**Kick-off: surface mount network jack enclosure, 6 port**

Installers who add network points in finished offices often have no flush box in the wall. They need a low box for a wall, skirting or desk that holds six snap-in keystone jacks. We sell it empty, with its fixing kit. Plan on 50,000 a year.

**It must fit**
- Keystone jacks of any make: opening 14.63 mm wide and 16.4 mm high; catch ledges 19.5 mm apart, 1.6 mm thick, their backs 9.7 mm behind the face. Bodies reach 30 mm behind the face and hang up to 2.5 mm below the opening.
- Two #6 screws at the 83.3 mm of a single-gang box, or foam tape.
- Six 6 mm cables, from behind or along the wall from either end or the side away from the ports. Single cables up to 8.9 mm also occur.

**Targets**
- Closed size at most 190 x 125 x 42 mm. Mass at most 250 g without jacks, since it may hang on tape.
- One spare turn of each 6 mm cable stored inside, at an inside bend radius of at least 24 mm (four diameters).
- Any patch cord may be pushed or pulled with 50 N.
- Changing one jack may disturb at most one other.
- It closes by hand, but can't be opened without a screwdriver.
- One replaceable label, at least 75 mm long, protected from wear.
- Any plastic in the housing rated UL 94V-0. Dry indoor use.
- Factory cost at most 2.50 euros with the kit.

**Our shop**
We have sheet-metal and blanking presses, powder coating, injection presses, label printing, machining and hand assembly. The toolroom builds two-part moulds and side cores, but no lifters. Suppliers cover die castings, extrusions, turned parts, fasteners, springs, foam and cable goods.

Please come back with a layout, the process for each piece and a check against every line above.

## Design

## What the cords and cables ask

Three loads matter: 50 N of push or pull on one jack, the same force pulling the box off the wall, and a thumb closing the cover. Space is set by 30 mm of jack body and by the cable turns behind it.

## Where six ports go

| Choice | Option | Result at the brief's limits |
|---|---|---|
| Rows | Two rows of three | Two frames of 22.5 mm, floor and top: 50 mm high, over 42. Out |
| | **One row of six** | Fits in 170 mm |
| Jacks held by | Cover | Opening it drags every cable. Out |
| | Wall of the base | Each jack must be tilted in from behind, inside the box, on a short cable. Out |
| | **Loose plates** | Jacks click in while the plate is in the hand |
| Ports a plate | Six | One change disturbs five others. Out |
| | One | 300,000 plates and six catches a box; costs more. Out |
| | **Two** | One change disturbs one neighbour |
| Cover held by | Four screws | Three more screws and posts, and more time on site. Out |
| | **Four latches, one screw** | Closes by hand; the screw locks it |

Three plates at 49 mm pitch take 147 mm. The ends need room for latches and walls, so the box is 170 mm long. In depth, the plate's face stands 2.65 mm behind the front, the jacks take 30 mm and a coil of cable takes 64 mm. That is 97 mm, and 110 mm leaves room for walls and cable ties.

## Holding a jack against 50 N

A push reaches the plate through the jack's lug and latch, 25 N on each ledge. A ledge is a bar 1.6 mm thick and about 3.6 mm tall across a 15 mm gap. With the load spread and the ends simply supported, 25 x 15 / 8 = 47 Nmm on a section modulus of 1.5 mm³ gives about 31 MPa. Rigid PVC yields at about 45 MPa. A ledge only as tall as the frame's rail, about 1.4 mm, would see about 80 MPa and fail. A narrow latch bearing in mid-span doubles the moment, though: about 62 MPa, over yield. The ledges must be worked out for the narrowest latch on sale, and stiffened if they fail.

The plate's 2 mm flange slides down into a groove between two walls of the base. Push bears on the rear wall, which the flange overlaps by 1.2 to 1.4 mm a side. Pull bears on the front wall. The frame has 0.2 mm of play a side at the sill. A spring hook over a shelf between the ports keeps the plate down during wiring, and a rib of the cover, 0.15 mm above the frame, shuts it in.

## Cable in, tied and coiled

The floor has a 30 mm hole. Six cables need three diameters, so even six of 8.9 mm (26.7 mm) pass.

Both ends and the rear have a tongue of the cover with nested break-outs 19, 26.5 and 38 mm wide between their scores. The panels are 1.3, 1.4 and 1.5 mm thick and the side scores leave about 0.6, 0.7 and 0.8 mm, so a smaller size gives first. Six 6 mm cables side by side need 36 mm. Behind each tongue, a bridge on the floor takes a cable tie, so that a tug goes into the base.

Two rings of posts, 26 mm in radius, hold the spare turns. Their tabs leave 18.1 mm above the floor: three 6 mm cables on each ring, six in all.

## Fixing to the wall

Two keyholes with 4 mm slots lie at right angles, so the box can be levelled. At 83.3 mm spacing, one screw can be set first and passed through its eye. The other is driven through its slot, because the eyes are only 72 mm apart. Both must be tightened, or the box can still turn about one of them.

The ports stand 52 mm in front of the screw line, so 50 N away from the wall gives 2,600 Nmm. Ribs 6 mm high run from a ridge under the jacks past both keyholes to stiffen the floor. Shallow pockets underneath take the tapes.

## A latch without lifters

A deep catch inside the cover's wall would need a lifter in the mould. A bead 0.25 mm deep strips off the core, but moulding scatter could use up so small a catch. I therefore mould the base's hooks 0.3 mm into the line of the wall, so they press on it and take the bead's whole depth. PVC held bent creeps, so how much of that press lasts is to be tested. Passing a bead bends a hook 0.55 mm over 12.7 mm: 1.5 x 2.2 x 0.55 / 12.7² = 1.1% strain.

The #6 screw grips 10.3 mm of its post, nearly three diameters. With it out, a blade twisted in a notch below each bead lifts the cover free.

## Materials and tools

Folded 1 mm steel would need about 52,000 mm² of sheet for the floor, top, ends and rear alone, or 410 g, which is over the limit. ABS needs a flame retardant to reach 94V-0, which adds cost; rigid PVC grades reach it by their chlorine. One millimetre more on every wall would add about 70 g and also break the mass limit, so the walls stay at 2 mm and the floor at 2.5 mm.

| Piece | Material | Process | What it asks of the shape |
|---|---|---|---|
| Base | Rigid PVC | Injection moulded in two halves, fed across the cable hole, which is then cut out | Draft; an opening under every barb, coil tab and tie bridge; a cored screw post |
| Cover | Rigid PVC | Injection moulded in two halves, fed under the label and faced off there | Walls leaning 1 degree; a top thicker than the walls, to carry the melt out to them; beads that strip |
| Jack plate (3) | Rigid PVC | Injection moulded with two side cores | Latch windows open upward and downward; a cored divider |
| Label window | Clear polycarbonate | Injection moulded in a polished cavity | No undercuts; thin enough to bow |
| Label | White card | Blanked on a steel-rule die | Plain outline |
| Cover screw | Zinc-plated steel | Bought, thread-forming #6-32 x 0.59 in | 2.8 mm pilot |

The kit is bought too: two wall screws, three cable ties and two foam tapes.

## Putting it together

1. Lay down the base.
2. Slide in the three plates until their hooks click.
3. Press on the cover.
4. Lay the label in its recess and spring the window over it.
5. Drive the screw.

On site the cover comes off again, and each plate is unclipped to take its jacks.

## Check against the memo

| Target | Verdict |
|---|---|
| Jack sizes and room | Met: openings 14.63 x 16.4 mm; ledges 1.6 mm thick, 19.6 mm apart with draft, their backs at 9.7 mm; 32 mm from the face to the coiled cable, 3 mm below the opening |
| 190 x 125 x 42 mm | Met: 170 x 110 x 37 mm; the screw head is sunk |
| 250 g | Met by estimate: about 145 cm³ x 1.4 g/cm³ = 200 g |
| Cable entry | Met: 30 mm hole; 38 mm break-outs for six 6 mm cables; the smallest, with 11.7 mm above the floor, passes one of 8.9 mm |
| One spare turn each, 24 mm radius | To be tested: 25.8 mm at the tabs if wound loosely, but only 0.1 mm of height to spare there, and the turns ride over the end of a floor rib between the posts; if they bind, the posts must be taller |
| 50 N on a cord | Ledges not yet shown: 31 MPa against 45 with the load spread, but about 62 with it in mid-span; the flange, its groove and the fixing to the wall are to be tested |
| 83.3 mm screws, or tape | Screws met, if tightened; tape to be tested |
| One jack disturbs one other | Met |
| Closes by hand | To be tested; I expect about 25 N at each end, pressed one after the other |
| Screwdriver to open | Met for taking the cover off, which the screw prevents; how far fingers can prise up a corner away from the screw is to be tested |
| Label 75 mm | Met: 83 mm, under a window |
| UL 94V-0 | By choice of PVC grade; the ratings of the thin break-outs and of the clear window are to be confirmed |
| Dry indoor use | Met; there are no seals |
| 2.50 euros | Not costed; PVC, plain moulds, two-port plates and a single cover screw serve it, but pieces, assembly and kit must be priced at 50,000 a year before release |

Weak spots that stay open:
- The cover's catches are shallow, the price of a mould without lifters. The screw is the real lock; if fingers can open a corner, a second one is needed.
- With the cover off, I estimate that 50 N lifts the front 5 to 6 mm from the wall. Deeper floor ribs or a fixing nearer the ports must be worked out.
- The break-outs are soft under a hard thumb while the cover is loose. The depth of their scores has to be settled on moulded covers.
- Cable of 8.9 mm wants a radius of about 36 mm by the same rule, so it should not be coiled on the posts.

design.py (build123d, millimetres) builds the pieces and their assembly, and ends with product, the parts list, where each made piece names the folder of its shop programs. Its other words: bodies: what moves as one, the first standing still; joins: how the copies of a body hold; joints: a tree, each at 0 in the pose drawn; after: joints that move first; holds_by: the pair that keeps a setting, or hand, or load; flexible: thin and springy; stops: copies that meet at the end of a range; followers: pushed along until they touch; order: each copy with the way it comes from, and how far; show: about six seconds of the product at work; stands: false if it is held, hung or bolted down; mounted: what a wall, door or bench holds; comes_out: pulls right out; limbs: a latch, tab or flap that bends as part of its piece; yearly: how many are made in a year; spec: the ratings, loads, sizes and flows of such a product.

FILE: design.py
"""Surface mount enclosure for six keystone jacks."""
from math import degrees, radians, tan

from build123d import *


# Housing
LENGTH, DEPTH, HEIGHT = 170, 110, 37
WALL, EDGE_R, FLOOR = 2, 2.5, 2.5
TAPER, DRAFT = 1, 0.6  # degrees, on walls and on slender features
SLIP, PLAY, GAP = 0.15, 0.2, 0.3  # a side: flange in its groove, small pieces, cover to base
PANEL_L, PANEL_W, PANEL_H = 156.5, 96, 0.5
TOP = HEIGHT - PANEL_H
TOP_T = 2.5  # thicker than the walls, to carry the melt out to them
CEILING = TOP - TOP_T
FRONT = -DEPTH / 2
FASCIA_L, FASCIA_TOP, FASCIA_R, FASCIA_T = 149.5, 27.5, 2.5, 2.5  # the base's front wall
OPENING_W, SILL, BEVEL = 41, 5, 0.8  # its three windows
BACK_WALL, WEB, RIB, RIB_LEAD = 1.8, 1.6, 1.2, 0.4  # round the plates' grooves

# Jack plate; ports and ledges have the sizes of the keystone module standard
PORT_W, PORT_H, PORT_PITCH = 14.63, 16.4, 23.2
LEDGE_GAP, LEDGE_T, LEDGE_LEAD, PLATE_DEPTH = 19.5, 1.6, 0.4, 9.7
SWING_H, SWING_D = 1.2, 1.6  # chamfer behind each port's top edge, for the jack's nose as it swings in
LEDGE_H = 3.7  # taller than the frame's rails, to bear a plug's push
RELIEF_H, RELIEF_D = 5, 0.8
PLATES, PLATE_PITCH = 3, 49
FLANGE_W, FLANGE_H, FLANGE_T, FLANGE_R = 46, 25.5, 2, 1
FRAME_W, FRAME_H, DIVIDER_CORE = 42.8, 22.5, 5
WEDGES = [(-19.9, 1.2), (0, 5), (19.9, 1.2)]  # place, width
WEDGE_H, WEDGE_FROM, WEDGE_TO, WEDGE_LAND = 0.9, 4.3, 7.8, 0.6
PLATE_Y, PLATE_Z = FRONT + FASCIA_T + SLIP, SILL + FRAME_H / 2
GROOVE_BACK = PLATE_Y + FLANGE_T + SLIP

# Cable entries at both ends and the rear; each place lies on the outline, with its x pointing outward
ENTRY_Y, TONGUE_W = 14, 40
ENTRIES = [Location((LENGTH / 2, ENTRY_Y), 0), Location((-LENGTH / 2, ENTRY_Y), 180), Location((0, DEPTH / 2), 90)]
BREAKOUTS = [(22, 15, 1.3), (29.5, 18, 1.4), (41, 21, 1.5)]  # width, height, thickness: each size is weaker than the next
SCORE_D, SCORE_W = 0.7, 1.5  # V-grooves up their sides, which tear
NICK_D, NICK_RUN = 0.25, 0.5  # shallower ones across their tops, which feed the panels and strip off the core
BRIDGE_IN, BRIDGE_L, BRIDGE_GAP, BRIDGE_WALL, TIE_SLOT_L, TIE_SLOT_W = 8, 8, 1.5, 1.5, 12, 4

# Latches, placed like the entries
LATCH_Y, PRY_W, PRY_H = 40, 7, 1.5
LATCHES = [Location((side * LENGTH / 2, y), 90 - side * 90) for side in (1, -1) for y in (-LATCH_Y, LATCH_Y)]
# The catch above each pry notch is a bead that strips off the core, so that the mould needs no lifters
BEAD_Z, BEAD_W, BEAD_D = 15, 10, 0.25
BEAD_SLOPE = 40  # degrees from the level: a blade twisted in the notch cams the hook off it
BEAD_IN = WALL + BEAD_Z * tan(radians(TAPER))
GUIDE_L, GUIDE_H, GUIDE_T = 6, 6, 2  # corners that lead the cover to its seat

# Spring hooks on the base, placed by the tips of their barbs: four over the cover's beads, and one over a shelf in each plate's divider
PRELOAD = 0.3  # the four are moulded so far into the cover's wall: they press on it, and always take the bead's whole depth
SHELF_Z, OVERLAP = 17, 0.8
LAND, LEAD_H, LEAD_IN, CORE_W = 0.5, 3, 25, 2.3  # a barb's tip, the height and angle of its ramp, the opening under it
COVER_HOOK = dict(width=8, thickness=2.2, reach=2, height=BEAD_Z + BEAD_D * tan(radians(BEAD_SLOPE)), slope=BEAD_SLOPE)
PLATE_HOOK = dict(width=4.4, thickness=2.2, reach=1.3, height=SHELF_Z + GAP, slope=20)
COVER_BARBS = [place * Pos(PRELOAD - BEAD_IN, 0) for place in LATCHES]
PLATE_BARBS = [place * Location((0, PLATE_Y + PLATE_DEPTH - OVERLAP), -90) for place in GridLocations(PLATE_PITCH, 0, PLATES, 1)]
HOOKS = [(COVER_HOOK, COVER_BARBS), (PLATE_HOOK, PLATE_BARBS)]

# Cover screw: #6-32 x 0.59 in, combination pan head
SCREW_AT = (-32.5, 33)
SCREW_D, SCREW_L, SCREW_PITCH, POINT_L, POINT_D = 3.5, 15, 25.4 / 32, 1.5, 2.5
HEAD_D, HEAD_H, HEAD_R, DRIVE_W, DRIVE_L = 6.9, 2.5, 1.5, 0.9, 4
WELL_D, WELL_FLATS, WELL_DEPTH = 8.6, 8, 3
SEAT_Z = HEIGHT - WELL_DEPTH
POST_TOP = SEAT_Z - WALL
POST_D, POST_CORE_D, PILOT_D, PILOT_L, CLEAR_D = 7.6, 4.6, 2.8, 11, 4

# Label recess, window and label
RECESS_FROM, RECESS_L, RECESS_W, RECESS_D = -25, 94.5, 10.5, 1.5
LABEL_AT = (RECESS_FROM + RECESS_L / 2, SCREW_AT[1])
RAMP_L, RAMP_D, SLOT_L, LIP_T = 2.7, 0.8, 1.7, 1.2
PANE_T, TAB_L, PICK_D, PICK_IN = 1, 1, 1.8, 8
CARD_L, CARD_T, CARD_R = 83, 0.2, 0.5

# Floor of the base
RIDGE_Y, RIDGE_W, RIDGE_L, RIDGE_H = -22.3, 12, 151, 1  # leaves 3 mm under the jacks
COIL_X, COIL_Y, COIL_R, COIL_T, COIL_ANGLE = 40, 12, 26, 2.4, 13  # two rings of posts for spare cable
COIL_POSTS = [Location((x, COIL_Y), angle) for x in (-COIL_X, COIL_X) for angle in range(45, 360, 90)]
COIL_TOP, COIL_TIP, COIL_TIP_R, TAB_ANGLE = 23, 35.5, 1.5, 9  # three turns of 6 mm cable fit under the tabs
COIL_GAP, COIL_ROOT_R = 0.5, 0.8  # of the opening under each tab
POCKET_D, RIM, FLOOR_RIB, RIB_IN = 0.6, 3.8, 1.5, 10.5
BAND_FROM, BAND_TO = -19, 16  # the floor has its full thickness from the ridge to behind the mounting screws
SPINE_L, SPINE_H, SPINE_T, SPINE_RAMP = 48, 6, 1.8, 30  # a rib from the ridge past each keyhole, clear of the coil posts
SPINES = [Location((-43, 4, FLOOR)), Location((29.4, 4, FLOOR), 9)]
HOLE_D = 30
EYE_D, KEY_W, KEY_L = 7.6, 4, 12  # for #6 screws at the 83.3 mm of a single-gang box
KEYHOLES = [Location((35, 0), 0), Location((-36.6, 9.3), -90)]

STANDING = (Align.CENTER, Align.CENTER, Align.MIN)
FROM_X, FROM_Y = (Align.MIN, Align.CENTER), (Align.CENTER, Align.MIN)


def lean(z, angle=TAPER):
    """How far a drafted wall has moved in at height z."""
    return z * tan(radians(angle))


def mirrored(half):
    """A whole outline from its right half."""
    return half + [(-x, y) for x, y in reversed(half)]


def rounded_box(inset, height, radius):
    """The tapered form that base and cover share, outside or inside."""
    with BuildPart() as body:
        with BuildSketch():
            Rectangle(LENGTH - 2 * inset, DEPTH - 2 * inset)
        extrude(amount=height, taper=TAPER)
        fillet(body.edges().filter_by(lambda edge: edge.center().Z > 0), radius)
    return body.part


def fascia(gap=0):
    """The outline of the base's front wall; with a gap it is the cover's cut-out."""
    with BuildPart() as block:
        with BuildSketch(Plane.XZ.offset(-FRONT)) as face:
            Trapezoid(FASCIA_L + 2 * gap, FASCIA_TOP + gap, 90 - TAPER, align=FROM_Y)
            fillet(face.vertices().group_by(Axis.Y)[-1], FASCIA_R + gap)
        extrude(amount=PLATE_DEPTH, both=True)
    return block.part


def window_bevels():
    """The bevel round each window, which runs across base and cover."""
    wall = Plane((0, FRONT + lean(PLATE_Z), PLATE_Z + GAP / 2), x_dir=(1, 0, 0), z_dir=(0, 1, -lean(1)))
    with BuildPart() as bevels:
        with BuildSketch(wall.offset(-BEVEL)):
            with GridLocations(PLATE_PITCH, 0, PLATES, 1):
                Rectangle(OPENING_W + 4 * BEVEL, FRAME_H + GAP + 4 * BEVEL)
        extrude(amount=3 * BEVEL, taper=45)
    return bevels.part


def coil_tab(angle, tip):
    """The triangular tab of a coil post, or the opening under it, about the coil's centre."""
    corner = Vector(COIL_R - PLAY, 0).rotate(Axis.Z, angle)
    with BuildSketch() as tab:
        Polygon((corner.X, -corner.Y), (tip, 0), corner, align=None)
        fillet(tab.vertices().sort_by(Axis.X)[-1], COIL_TIP_R)
    return tab.sketch


def hook(width, thickness, reach, height, slope):
    """A spring hook whose barb points along x and ends on x = 0, and the opening through the floor under that barb."""
    with BuildPart() as body:
        with BuildSketch(Plane.XY.offset(FLOOR)):
            with Locations((-reach - thickness, 0)):
                Rectangle(thickness + reach + lean(height - FLOOR, DRAFT), width, align=FROM_X)
        extrude(amount=height + LAND + LEAD_H - FLOOR, taper=DRAFT)
        split(bisect_by=Plane((0, 0, height + LAND)).rotated((0, 90 - LEAD_IN, 0)), keep=Keep.BOTTOM)
    with BuildPart() as opening:
        with BuildSketch():
            with Locations((-reach, 0)):
                Rectangle(CORE_W, width + 2 * PLAY, align=FROM_X)
        extrude(amount=height + LAND, taper=DRAFT)
        split(bisect_by=Plane((0, 0, height)).rotated((0, -slope, 0)), keep=Keep.BOTTOM)
    return body.part, opening.part


def base_underside():
    """All that is hollowed out of the base from below."""
    with BuildPart() as tab_opening:
        with BuildSketch():
            add(coil_tab(COIL_ANGLE, COIL_TIP + COIL_GAP))
            Circle(COIL_R + PLAY, mode=Mode.SUBTRACT)
        extrude(amount=COIL_TOP - COIL_T, taper=DRAFT)
        fillet(tab_opening.edges().sort_by(Axis.X)[:2], COIL_ROOT_R)

    with BuildPart() as hollow:
        # shallow pockets between the rim, the rear rib and the band; the two large ones take the mounting tapes
        with BuildSketch():
            Rectangle(LENGTH - 2 * RIB_IN, DEPTH - 2 * RIM)
            with Locations((0, DEPTH / 2 - RIB_IN)):
                Rectangle(LENGTH, FLOOR_RIB, mode=Mode.SUBTRACT)
            with Locations((0, BAND_FROM)):
                Rectangle(LENGTH, BAND_TO - BAND_FROM, align=FROM_Y, mode=Mode.SUBTRACT)
            with Locations(ENTRIES[-1]):
                Rectangle(2 * RIB_IN, 2 * TIE_SLOT_L, mode=Mode.SUBTRACT)
        extrude(amount=POCKET_D)
        # core of the screw post
        with BuildSketch():
            with Locations(SCREW_AT):
                Circle(POST_CORE_D / 2)
        extrude(amount=POST_TOP - PILOT_L, taper=DRAFT)
        # openings under the coil tabs, the tie bridges and the barbs
        with Locations(*COIL_POSTS):
            add(tab_opening.part)
        with BuildSketch():
            with Locations(*ENTRIES), Locations((-BRIDGE_IN, 0)):
                Rectangle(TIE_SLOT_W, TIE_SLOT_L)
        extrude(amount=FLOOR + BRIDGE_GAP, taper=TAPER)
        for sizes, places in HOOKS:
            _, opening = hook(**sizes)
            with Locations(*places):
                add(opening)
    return hollow.part


def make_base():
    with BuildPart() as coil_post:
        with BuildSketch(Plane.XY.offset(FLOOR)):
            SlotArc(CenterArc((0, 0), COIL_R - COIL_T / 2, -COIL_ANGLE, 2 * COIL_ANGLE, mode=Mode.PRIVATE), COIL_T)
            add(coil_tab(TAB_ANGLE, COIL_TIP))
        extrude(amount=COIL_TOP - FLOOR, taper=DRAFT)

    with BuildPart() as guides:
        inset = WALL + lean(FLOOR) + PLAY
        with BuildSketch(Plane.XY.offset(FLOOR)):
            RectangleRounded(LENGTH - 2 * inset, DEPTH - 2 * inset, WALL)
        extrude(amount=GUIDE_H / 2, taper=TAPER)
        extrude(guides.faces().sort_by(Axis.Z)[-1], amount=GUIDE_H / 2, taper=LEAD_IN)
        with BuildSketch(Plane.XY.offset(FLOOR)):
            Rectangle(LENGTH - 2 * (inset + GUIDE_T), DEPTH - 2 * (inset + GUIDE_T))
            Rectangle(LENGTH - 2 * (inset + GUIDE_L), DEPTH)
            Rectangle(LENGTH, DEPTH - 2 * (inset + GUIDE_L))
        extrude(amount=GUIDE_H, taper=-DRAFT, mode=Mode.SUBTRACT)

    with BuildPart() as spine:
        with BuildSketch(Plane.YZ):
            Trapezoid(SPINE_L, SPINE_H, SPINE_RAMP, align=FROM_Y)
        extrude(amount=SPINE_T / 2, both=True)
        draft(spine.faces().filter_by(Axis.X), Plane.XY, TAPER)

    with BuildPart() as base:
        # front wall and floor
        with BuildSketch():
            with Locations((0, GROOVE_BACK + BACK_WALL)):
                Rectangle(LENGTH, PLATE_DEPTH, align=(Align.CENTER, Align.MAX))
        extrude(amount=TOP, taper=DRAFT)
        add(fascia(), mode=Mode.INTERSECT)
        Box(LENGTH, DEPTH, FLOOR, align=STANDING)
        add(rounded_box(0, TOP, EDGE_R), mode=Mode.INTERSECT)
        # a groove for each plate's flange, with a window in front and a slot for its frame behind, which has its play at the sill
        with BuildSketch(Plane.XY.offset(FLOOR)):
            with Locations((0, PLATE_Y + FLANGE_T / 2)), GridLocations(PLATE_PITCH, 0, PLATES, 1):
                Rectangle(PLATE_PITCH - WEB, FLANGE_T + 2 * SLIP)
        extrude(amount=FASCIA_TOP, taper=-DRAFT, mode=Mode.SUBTRACT)
        for width, way in ((OPENING_W, 1), (FRAME_W + 2 * (PLAY + lean(FASCIA_TOP, DRAFT)), -1)):
            with BuildSketch(Plane.XZ.offset(-PLATE_Y - FLANGE_T / 2)):
                with Locations((0, SILL)), GridLocations(PLATE_PITCH, 0, PLATES, 1):
                    Trapezoid(width, FASCIA_TOP, 90 + DRAFT, align=FROM_Y)
            extrude(amount=way * PLATE_DEPTH, mode=Mode.SUBTRACT)
        add(window_bevels(), mode=Mode.SUBTRACT)
        # ridge under the jacks, and the ribs that tie it to the mounting screws
        with BuildSketch(Plane.XY.offset(FLOOR)):
            with Locations((0, RIDGE_Y)):
                Rectangle(RIDGE_L, RIDGE_W)
        extrude(amount=RIDGE_H, taper=TAPER)
        with Locations(*SPINES):
            add(spine.part)
        # corner guides, coil posts, hooks and tie bridges
        add(guides.part)
        with Locations(*COIL_POSTS):
            add(coil_post.part)
        for sizes, places in HOOKS:
            body, _ = hook(**sizes)
            with Locations(*places):
                add(body)
        with BuildSketch(Plane.XY.offset(FLOOR)):
            with Locations(*ENTRIES), Locations((-BRIDGE_IN, 0)):
                Rectangle(TIE_SLOT_W + 2 * BRIDGE_WALL, BRIDGE_L)
        extrude(amount=BRIDGE_GAP + BRIDGE_WALL, taper=TAPER)
        # screw post, braced by a web to the coil post beside it
        with BuildSketch(Plane.XY.offset(FLOOR)):
            with Locations(SCREW_AT):
                Rectangle(POST_D / 2 + WALL, WEB, align=FROM_X)
        extrude(amount=COIL_TOP - COIL_T - FLOOR, taper=DRAFT)
        with BuildSketch(Plane.XY.offset(FLOOR)):
            with Locations(SCREW_AT):
                Circle(POST_D / 2)
        extrude(amount=POST_TOP - FLOOR, taper=DRAFT)
        with Locations((*SCREW_AT, POST_TOP - PILOT_L / 2)):
            slope = lean(PILOT_L / 2, DRAFT)
            Cone(PILOT_D / 2 - slope, PILOT_D / 2 + slope, PILOT_L, mode=Mode.SUBTRACT)
        with Locations((*SCREW_AT, POST_TOP)):
            CounterSinkHole(PILOT_D / 2, CLEAR_D / 2, depth=SCREW_PITCH)
        add(base_underside(), mode=Mode.SUBTRACT)
        # cable hole, keyholes and notches for the cover's tongues
        with BuildSketch():
            Circle(HOLE_D / 2)
            with Locations(*KEYHOLES):
                Circle(EYE_D / 2)
                SlotCenterPoint((KEY_L / 2, 0), (KEY_L, 0), KEY_W)
            with Locations(*ENTRIES):
                Rectangle(2 * (BREAKOUTS[-1][2] + GAP), TONGUE_W + 2 * GAP)
        extrude(amount=FLOOR, mode=Mode.SUBTRACT)
    return base.part


def cover_outside():
    """The cover before it is hollowed: its show faces."""
    end, low = RECESS_L / 2, -RECESS_D - RAMP_D
    with BuildPart() as outside:
        add(rounded_box(0, TOP, EDGE_R))
        with BuildSketch(Plane.XY.offset(TOP)):
            Rectangle(PANEL_L, PANEL_W)
        extrude(amount=PANEL_H)
        # screw well
        with BuildSketch(Plane.XY.offset(HEIGHT)):
            with Locations(SCREW_AT):
                Circle(WELL_D / 2)
                Rectangle(WELL_FLATS, 2 * WELL_D, mode=Mode.INTERSECT)
        extrude(amount=-WELL_DEPTH, taper=TAPER, mode=Mode.SUBTRACT)
        # label recess, which ramps down at each end
        with BuildSketch(Plane.XZ.offset(-LABEL_AT[1])):
            with Locations((LABEL_AT[0], HEIGHT)):
                Polygon(*mirrored([(end - SLOT_L - RAMP_L, -RECESS_D), (end - SLOT_L, low), (end, low), (end, 0)]), align=None)
        extrude(amount=RECESS_W / 2, both=True, mode=Mode.SUBTRACT)
    return outside.part


def make_cover():
    with BuildPart() as room:
        add(rounded_box(WALL, CEILING, WALL / 2))
        # a pad under the label recess keeps the top at its full thickness round the gate; another lies under the screw well
        with BuildSketch(Plane.XY.offset(CEILING)):
            with Locations(LABEL_AT):
                Rectangle(RECESS_L - 2 * SLOT_L, RECESS_W + 2 * WALL)
        extrude(amount=-RECESS_D, mode=Mode.SUBTRACT)
        with BuildSketch(Plane.XY.offset(CEILING)):
            with Locations(SCREW_AT):
                Circle(WELL_D / 2 + RIB)
        extrude(amount=POST_TOP - CEILING, taper=TAPER, mode=Mode.SUBTRACT)

    with BuildPart() as breakout:  # thin panels, one inside the other, each scored along the foot of the step round it
        for width, height, thickness in BREAKOUTS:
            with BuildSketch():
                with Locations((-thickness - WALL, 0)):
                    Rectangle(WALL, width, align=FROM_X)
            extrude(amount=height, taper=TAPER)
            with BuildSketch():
                with Locations((SCORE_D - thickness, 0)), GridLocations(0, width - 2 * SCORE_W, 1, 2):
                    Polygon((0, 0), (-SCORE_W, SCORE_W), (-SCORE_W, -SCORE_W), align=None)
            extrude(amount=height, taper=DRAFT)
            with BuildSketch(Plane.XZ):
                with Locations((NICK_D - thickness - lean(height), height - SCORE_W / 2)):
                    Polygon((0, 0), (-NICK_RUN, SCORE_W / 2), (-NICK_RUN, -SCORE_W / 2), align=None)
            extrude(amount=width / 2 - SCORE_W, both=True)

    with BuildPart() as bead:
        with BuildSketch(Plane.XZ):
            with Locations((-BEAD_IN - BEAD_D, BEAD_Z)):
                Polygon((0, 0), (0, -LAND), (WALL / 2, -LAND - WALL / 2 / tan(radians(LEAD_IN))), (WALL / 2, WALL / 2 * tan(radians(BEAD_SLOPE))), align=None)
        extrude(amount=BEAD_W / 2, both=True)

    with BuildPart() as cover:
        add(cover_outside())
        add(room.part, mode=Mode.SUBTRACT)
        with Locations((*SCREW_AT, SEAT_Z)):
            Hole(CLEAR_D / 2)
        # slots that leave a lip over each tab of the label window
        with BuildSketch(Plane.XY.offset(HEIGHT - LIP_T)):
            with Locations(LABEL_AT), GridLocations(RECESS_L, 0, 2, 1):
                Rectangle(2 * SLOT_L, RECESS_W)
        extrude(amount=-2 * WALL, mode=Mode.SUBTRACT)
        # the rim stands on the base, and three break-out tongues reach down through its edge
        with BuildSketch():
            Rectangle(LENGTH + WALL, DEPTH + WALL)
            with Locations(*ENTRIES):
                Rectangle(4 * WALL, TONGUE_W, mode=Mode.SUBTRACT)
        extrude(amount=FLOOR, mode=Mode.SUBTRACT)
        with Locations(*ENTRIES):
            add(breakout.part, mode=Mode.SUBTRACT)
        # front cut-out, pry notches and beads
        add(fascia(GAP), mode=Mode.SUBTRACT)
        add(window_bevels(), mode=Mode.SUBTRACT)
        with Locations(*LATCHES):
            Box(3 * WALL, PRY_W, FLOOR + PRY_H, align=STANDING, mode=Mode.SUBTRACT)
            add(bead.part)
        # rib that holds the plates down and backs their flanges
        with BuildSketch(Plane.XY.offset(CEILING)):
            with Locations((0, GROOVE_BACK)):
                Rectangle(PLATES * PLATE_PITCH, RIB, align=FROM_Y)
        extrude(amount=FASCIA_TOP + SLIP - CEILING, taper=DRAFT)
        chamfer(cover.edges(Select.LAST).group_by(Axis.Z)[0].sort_by(Axis.Y)[0], RIB_LEAD)
    return cover.part


def latch_windows():
    """The windows in front of a plate's ledges, for each jack's fixed lug and spring latch."""
    with BuildPart() as windows:
        with BuildSketch(Plane.XY.offset(LEDGE_GAP / 2 - PLAY)):
            with Locations((0, FLANGE_T)), GridLocations(PORT_PITCH, 0, 2, 1):
                Rectangle(PORT_W + 2 * PLAY, PLATE_DEPTH - LEDGE_T - FLANGE_T, align=FROM_Y)
        extrude(amount=(FLANGE_H - LEDGE_GAP) / 2)
        mirror(about=Plane.XY)
    return windows.part


def swing_chamfers():
    """The room behind each port's top edge, through which the jack's nose swings."""
    with BuildPart() as chamfers:
        for x in (-PORT_PITCH / 2, PORT_PITCH / 2):
            with BuildSketch(Plane.YZ.offset(x)):
                with Locations((FLANGE_T, PORT_H - LEDGE_GAP / 2)):
                    Polygon((0, 0), (0, SWING_H), (-SWING_D, 0), align=None)
            extrude(amount=PORT_W / 2, both=True)
    return chamfers.part

def make_jack_plate():
    """The face lies on y = 0, the frame behind it."""
    back = Plane.XZ.offset(-FLANGE_T)
    with BuildPart() as plate:
        with BuildSketch(Plane.XZ):
            RectangleRounded(FLANGE_W, FLANGE_H, 1.5 * FLANGE_R)
        extrude(amount=-FLANGE_T)
        fillet(plate.edges().group_by(Axis.Y)[0], FLANGE_R)
        with BuildSketch(back):
            RectangleRounded(FRAME_W, FRAME_H, FLANGE_R / 2)
        extrude(amount=FLANGE_T - PLATE_DEPTH, taper=DRAFT)
        # ports, level with the lower ledge
        with BuildSketch(Plane.XZ):
            with Locations((0, -LEDGE_GAP / 2)), GridLocations(PORT_PITCH, 0, 2, 1):
                Rectangle(PORT_W, PORT_H, align=FROM_Y)
        extrude(amount=-FLANGE_T, mode=Mode.SUBTRACT)
        # rooms for the jacks, reliefs in the outer walls, and the cored divider with its shelf
        with BuildSketch(back):
            with GridLocations(PORT_PITCH, 0, 2, 1):
                Rectangle(PORT_W, LEDGE_GAP)
            with GridLocations(PORT_PITCH + PORT_W, LEDGE_GAP - RELIEF_H, 2, 2):
                Rectangle(2 * RELIEF_D, RELIEF_H)
            Rectangle(DIVIDER_CORE, LEDGE_GAP)
            with Locations((0, SHELF_Z - PLATE_Z - WEB / 2)):
                Rectangle(DIVIDER_CORE, WEB, mode=Mode.SUBTRACT)
        extrude(amount=FLANGE_T - PLATE_DEPTH, taper=-DRAFT, mode=Mode.SUBTRACT)
        add(latch_windows(), mode=Mode.SUBTRACT)
        add(swing_chamfers(), mode=Mode.SUBTRACT)
        # a lead-in on the back of each ledge, and a bar along each row of them
        chamfer(plate.edges().group_by(Axis.Y)[-1].filter_by(lambda edge: PORT_W < edge.length < PORT_PITCH).filter_by(Axis.X), LEDGE_LEAD)
        root, top, front = FRAME_H / 2 - PLAY, LEDGE_GAP / 2 + LEDGE_H, PLATE_DEPTH - LEDGE_T
        with BuildSketch(Plane.YZ):
            Polygon((front, root), (PLATE_DEPTH, root), (PLATE_DEPTH, top), (front + lean(top - root, DRAFT), top), align=None)
            mirror(about=Plane.XZ)
        extrude(amount=FRAME_W / 2 - FLANGE_R / 2 - PLAY, both=True)
        # wedges, which lie behind the base's sill and the cover's rib
        crest = FRAME_H / 2 + WEDGE_H
        for x, width in WEDGES:
            with BuildSketch(Plane.YZ.offset(x)):
                Polygon((WEDGE_FROM, root), (WEDGE_TO, root), (WEDGE_FROM + WEDGE_LAND, crest), (WEDGE_FROM, crest), align=None)
                mirror(about=Plane.XZ)
            extrude(amount=width / 2, both=True)
    return plate.part


def make_label_window():
    """The pane lies on z = 0, with a shoulder and a tab at each end of the label. A pin in the small hole bows it to free a tab."""
    end, shoulder = RECESS_L / 2 - PLAY, CARD_L / 2 + PLAY
    half = [(shoulder, 0), (shoulder, -CARD_T), (end - SLOT_L - RAMP_L, -CARD_T), (end, -PANE_T),
            (end + TAB_L, -PANE_T), (end + TAB_L, 0), (end, 0), (end, PANE_T)]
    with BuildPart() as window:
        with BuildSketch(Plane.XZ):
            Polygon(*mirrored(half), align=None)
        extrude(amount=RECESS_W / 2 - PLAY, both=True)
        with Locations((end - PICK_IN, 0)):
            Hole(PICK_D / 2)
    return window.part


def make_label():
    with BuildPart() as label:
        with BuildSketch():
            RectangleRounded(CARD_L, RECESS_W - 2 * PLAY, CARD_R)
        extrude(amount=CARD_T)
    return label.part


def make_cover_screw():
    with BuildPart() as screw:
        Cylinder(HEAD_D / 2, HEAD_H, align=STANDING)
        fillet(screw.edges().sort_by(Axis.Z)[-1], HEAD_R)
        with Locations((0, 0, -SCREW_L)):
            Cone(POINT_D / 2, SCREW_D / 2, POINT_L, align=STANDING)
        Cylinder(SCREW_D / 2, SCREW_L - POINT_L, align=(Align.CENTER, Align.CENTER, Align.MAX))
        # cross recess and slot
        with BuildSketch(Plane.XY.offset(HEAD_H)):
            Rectangle(DRIVE_W, DRIVE_L)
            Rectangle(HEAD_D, DRIVE_W)
            RegularPolygon(DRIVE_L / 3, 4)
        extrude(amount=-HEAD_H / 2, mode=Mode.SUBTRACT)
    return screw.part


if __name__ == "__main__":
    jack_plate = make_jack_plate()
    assembly = Compound(children=[
        Location() * make_base(),  # Base-1
        *[Pos(0, PLATE_Y, PLATE_Z) * place * jack_plate for place in GridLocations(PLATE_PITCH, 0, PLATES, 1)],  # Jack plate
        Location() * make_cover(),  # Cover-1
        Pos(*LABEL_AT, HEIGHT - RECESS_D) * make_label(),  # Label-1
        Pos(*LABEL_AT, HEIGHT - RECESS_D + CARD_T) * make_label_window(),  # Label window-1
        Location((*SCREW_AT, SEAT_Z), -45) * make_cover_screw(),  # Cover screw-1
    ])

UP = [0, 0, 1]
PLUG_N = 50  # push or pull of a patch cord
LIFT = 40  # the cover is off by then
UNSCREW = 360 * round((LIFT + WELL_DEPTH) / SCREW_PITCH)
RELEASE = degrees((PRELOAD + BEAD_D + PLAY) / (BEAD_Z - FLOOR))  # a hook bent clear of its bead
roots = [place * Pos(-COVER_HOOK["reach"] - COVER_HOOK["thickness"] / 2, 0, FLOOR + SLIP) for place in COVER_BARBS]
latches = [{"name": f"latch {n}", "of": "Base-1", "at": root.position, "axis": -root.y_axis.direction, "range": [0, RELEASE],
            "box": [root.position - (2 * WALL, BEAD_W / 2, 0), root.position + (2 * WALL, BEAD_W / 2, BEAD_Z + LEAD_H)]}
           for n, root in enumerate(roots, 1)]

product = {
    "name": "Six-port surface mount jack enclosure",
    "yearly": 50000,
    "pieces": {
        "Base": {"folder": "base", "material": "PVC", "finish": "white plastic"},
        "Cover": {"folder": "cover", "material": "PVC", "finish": "white plastic"},
        "Jack plate": {"folder": "jack_plate", "material": "PVC", "finish": "white plastic"},
        "Label window": {"folder": "label_window", "material": "PC", "finish": "clear", "flexible": True},
        "Label": {"folder": "label", "material": "card", "finish": "white card"},
        "Cover screw": {"bought": "thread-forming pan head screw #6-32 x 0.59 in", "material": "steel", "finish": "zinc steel", "grams": 1.4,
                        "threads": [{"male": True, "d": SCREW_D, "pitch": -SCREW_PITCH, "from": [0, 0, 0], "to": [0, 0, -SCREW_L]}]},
    },
    "bodies": {"base": ["Base-1"], "cover": ["Cover-1", "Label-1", "Label window-1"], "screw": ["Cover screw-1"]},
    "joins": [["Label window-1", "Cover-1", "snap"], *[[f"Jack plate-{n + 1}", "Base-1", "snap"] for n in range(PLATES)]],
    "limbs": latches,  # the cover's beads cam them aside, on the way down and on the way up
    "followers": [{"joint": latch["name"], "between": ["Base-1", "Cover-1"], "toward": -1} for latch in latches],
    "joints": [
        # front wall and corners guide the cover only at first; then it is free in the hand
        {"name": "lift", "type": "slide", "on": "base", "moves": "cover", "at": [0, 0, FLOOR], "axis": UP, "range": [0, LIFT],
         "comes_out": True, "holds_by": "hand", "after": {"unscrew": UNSCREW}},
        {"name": "unscrew", "type": "screw", "on": "base", "moves": "screw", "at": [*SCREW_AT, SEAT_Z], "axis": UP, "pitch": SCREW_PITCH,
         "range": [0, UNSCREW], "comes_out": True},
    ],
    "stops": [{"joint": "lift", "at": 0, "between": ["Cover-1", "Base-1"]}, {"joint": "unscrew", "at": 0, "between": ["Cover screw-1", "Cover-1"]}],
    "stands": False, "mounted": ["Base-1"],  # by the kit's two screws or tapes, which like its three cable ties are not drawn
    "spec": {"size": [LENGTH, DEPTH, HEIGHT],
             "loads": [{"on": "Jack plate-1", "newtons": PLUG_N, "way": [0, 1, 0]}, {"on": "Jack plate-2", "newtons": PLUG_N, "way": [0, -1, 0]},
                       {"on": "Jack plate-2", "newtons": PLUG_N / 2, "way": [0, 1, 0],  # the share of one ledge
                        "at": [PORT_PITCH / 2, PLATE_Y + PLATE_DEPTH - LEDGE_T, PLATE_Z + (LEDGE_GAP + LEDGE_T) / 2]}]},
    "show": [
        {"move": {"unscrew": UNSCREW}, "seconds": 1.5},
        {"move": {"lift": LIFT}, "seconds": 1.5},
        {"move": {"lift": 0}, "seconds": 1.5},
        {"move": {"unscrew": 0}, "seconds": 1.5},
    ],
    "order": [
        {"put": ["Base-1"]},
        {"put": ["Jack plate-1", "Jack plate-2", "Jack plate-3"], "from": UP, "travel": 30},  # on site they unclip to take the jacks
        {"put": ["Cover-1"], "from": UP, "travel": 40},
        {"put": ["Label-1"], "from": UP, "travel": 10},
        {"put": ["Label window-1"], "from": UP, "travel": 10},  # it is bowed by hand until its tabs go under the lips
        {"put": ["Cover screw-1"], "from": UP, "travel": 25},
    ],
}
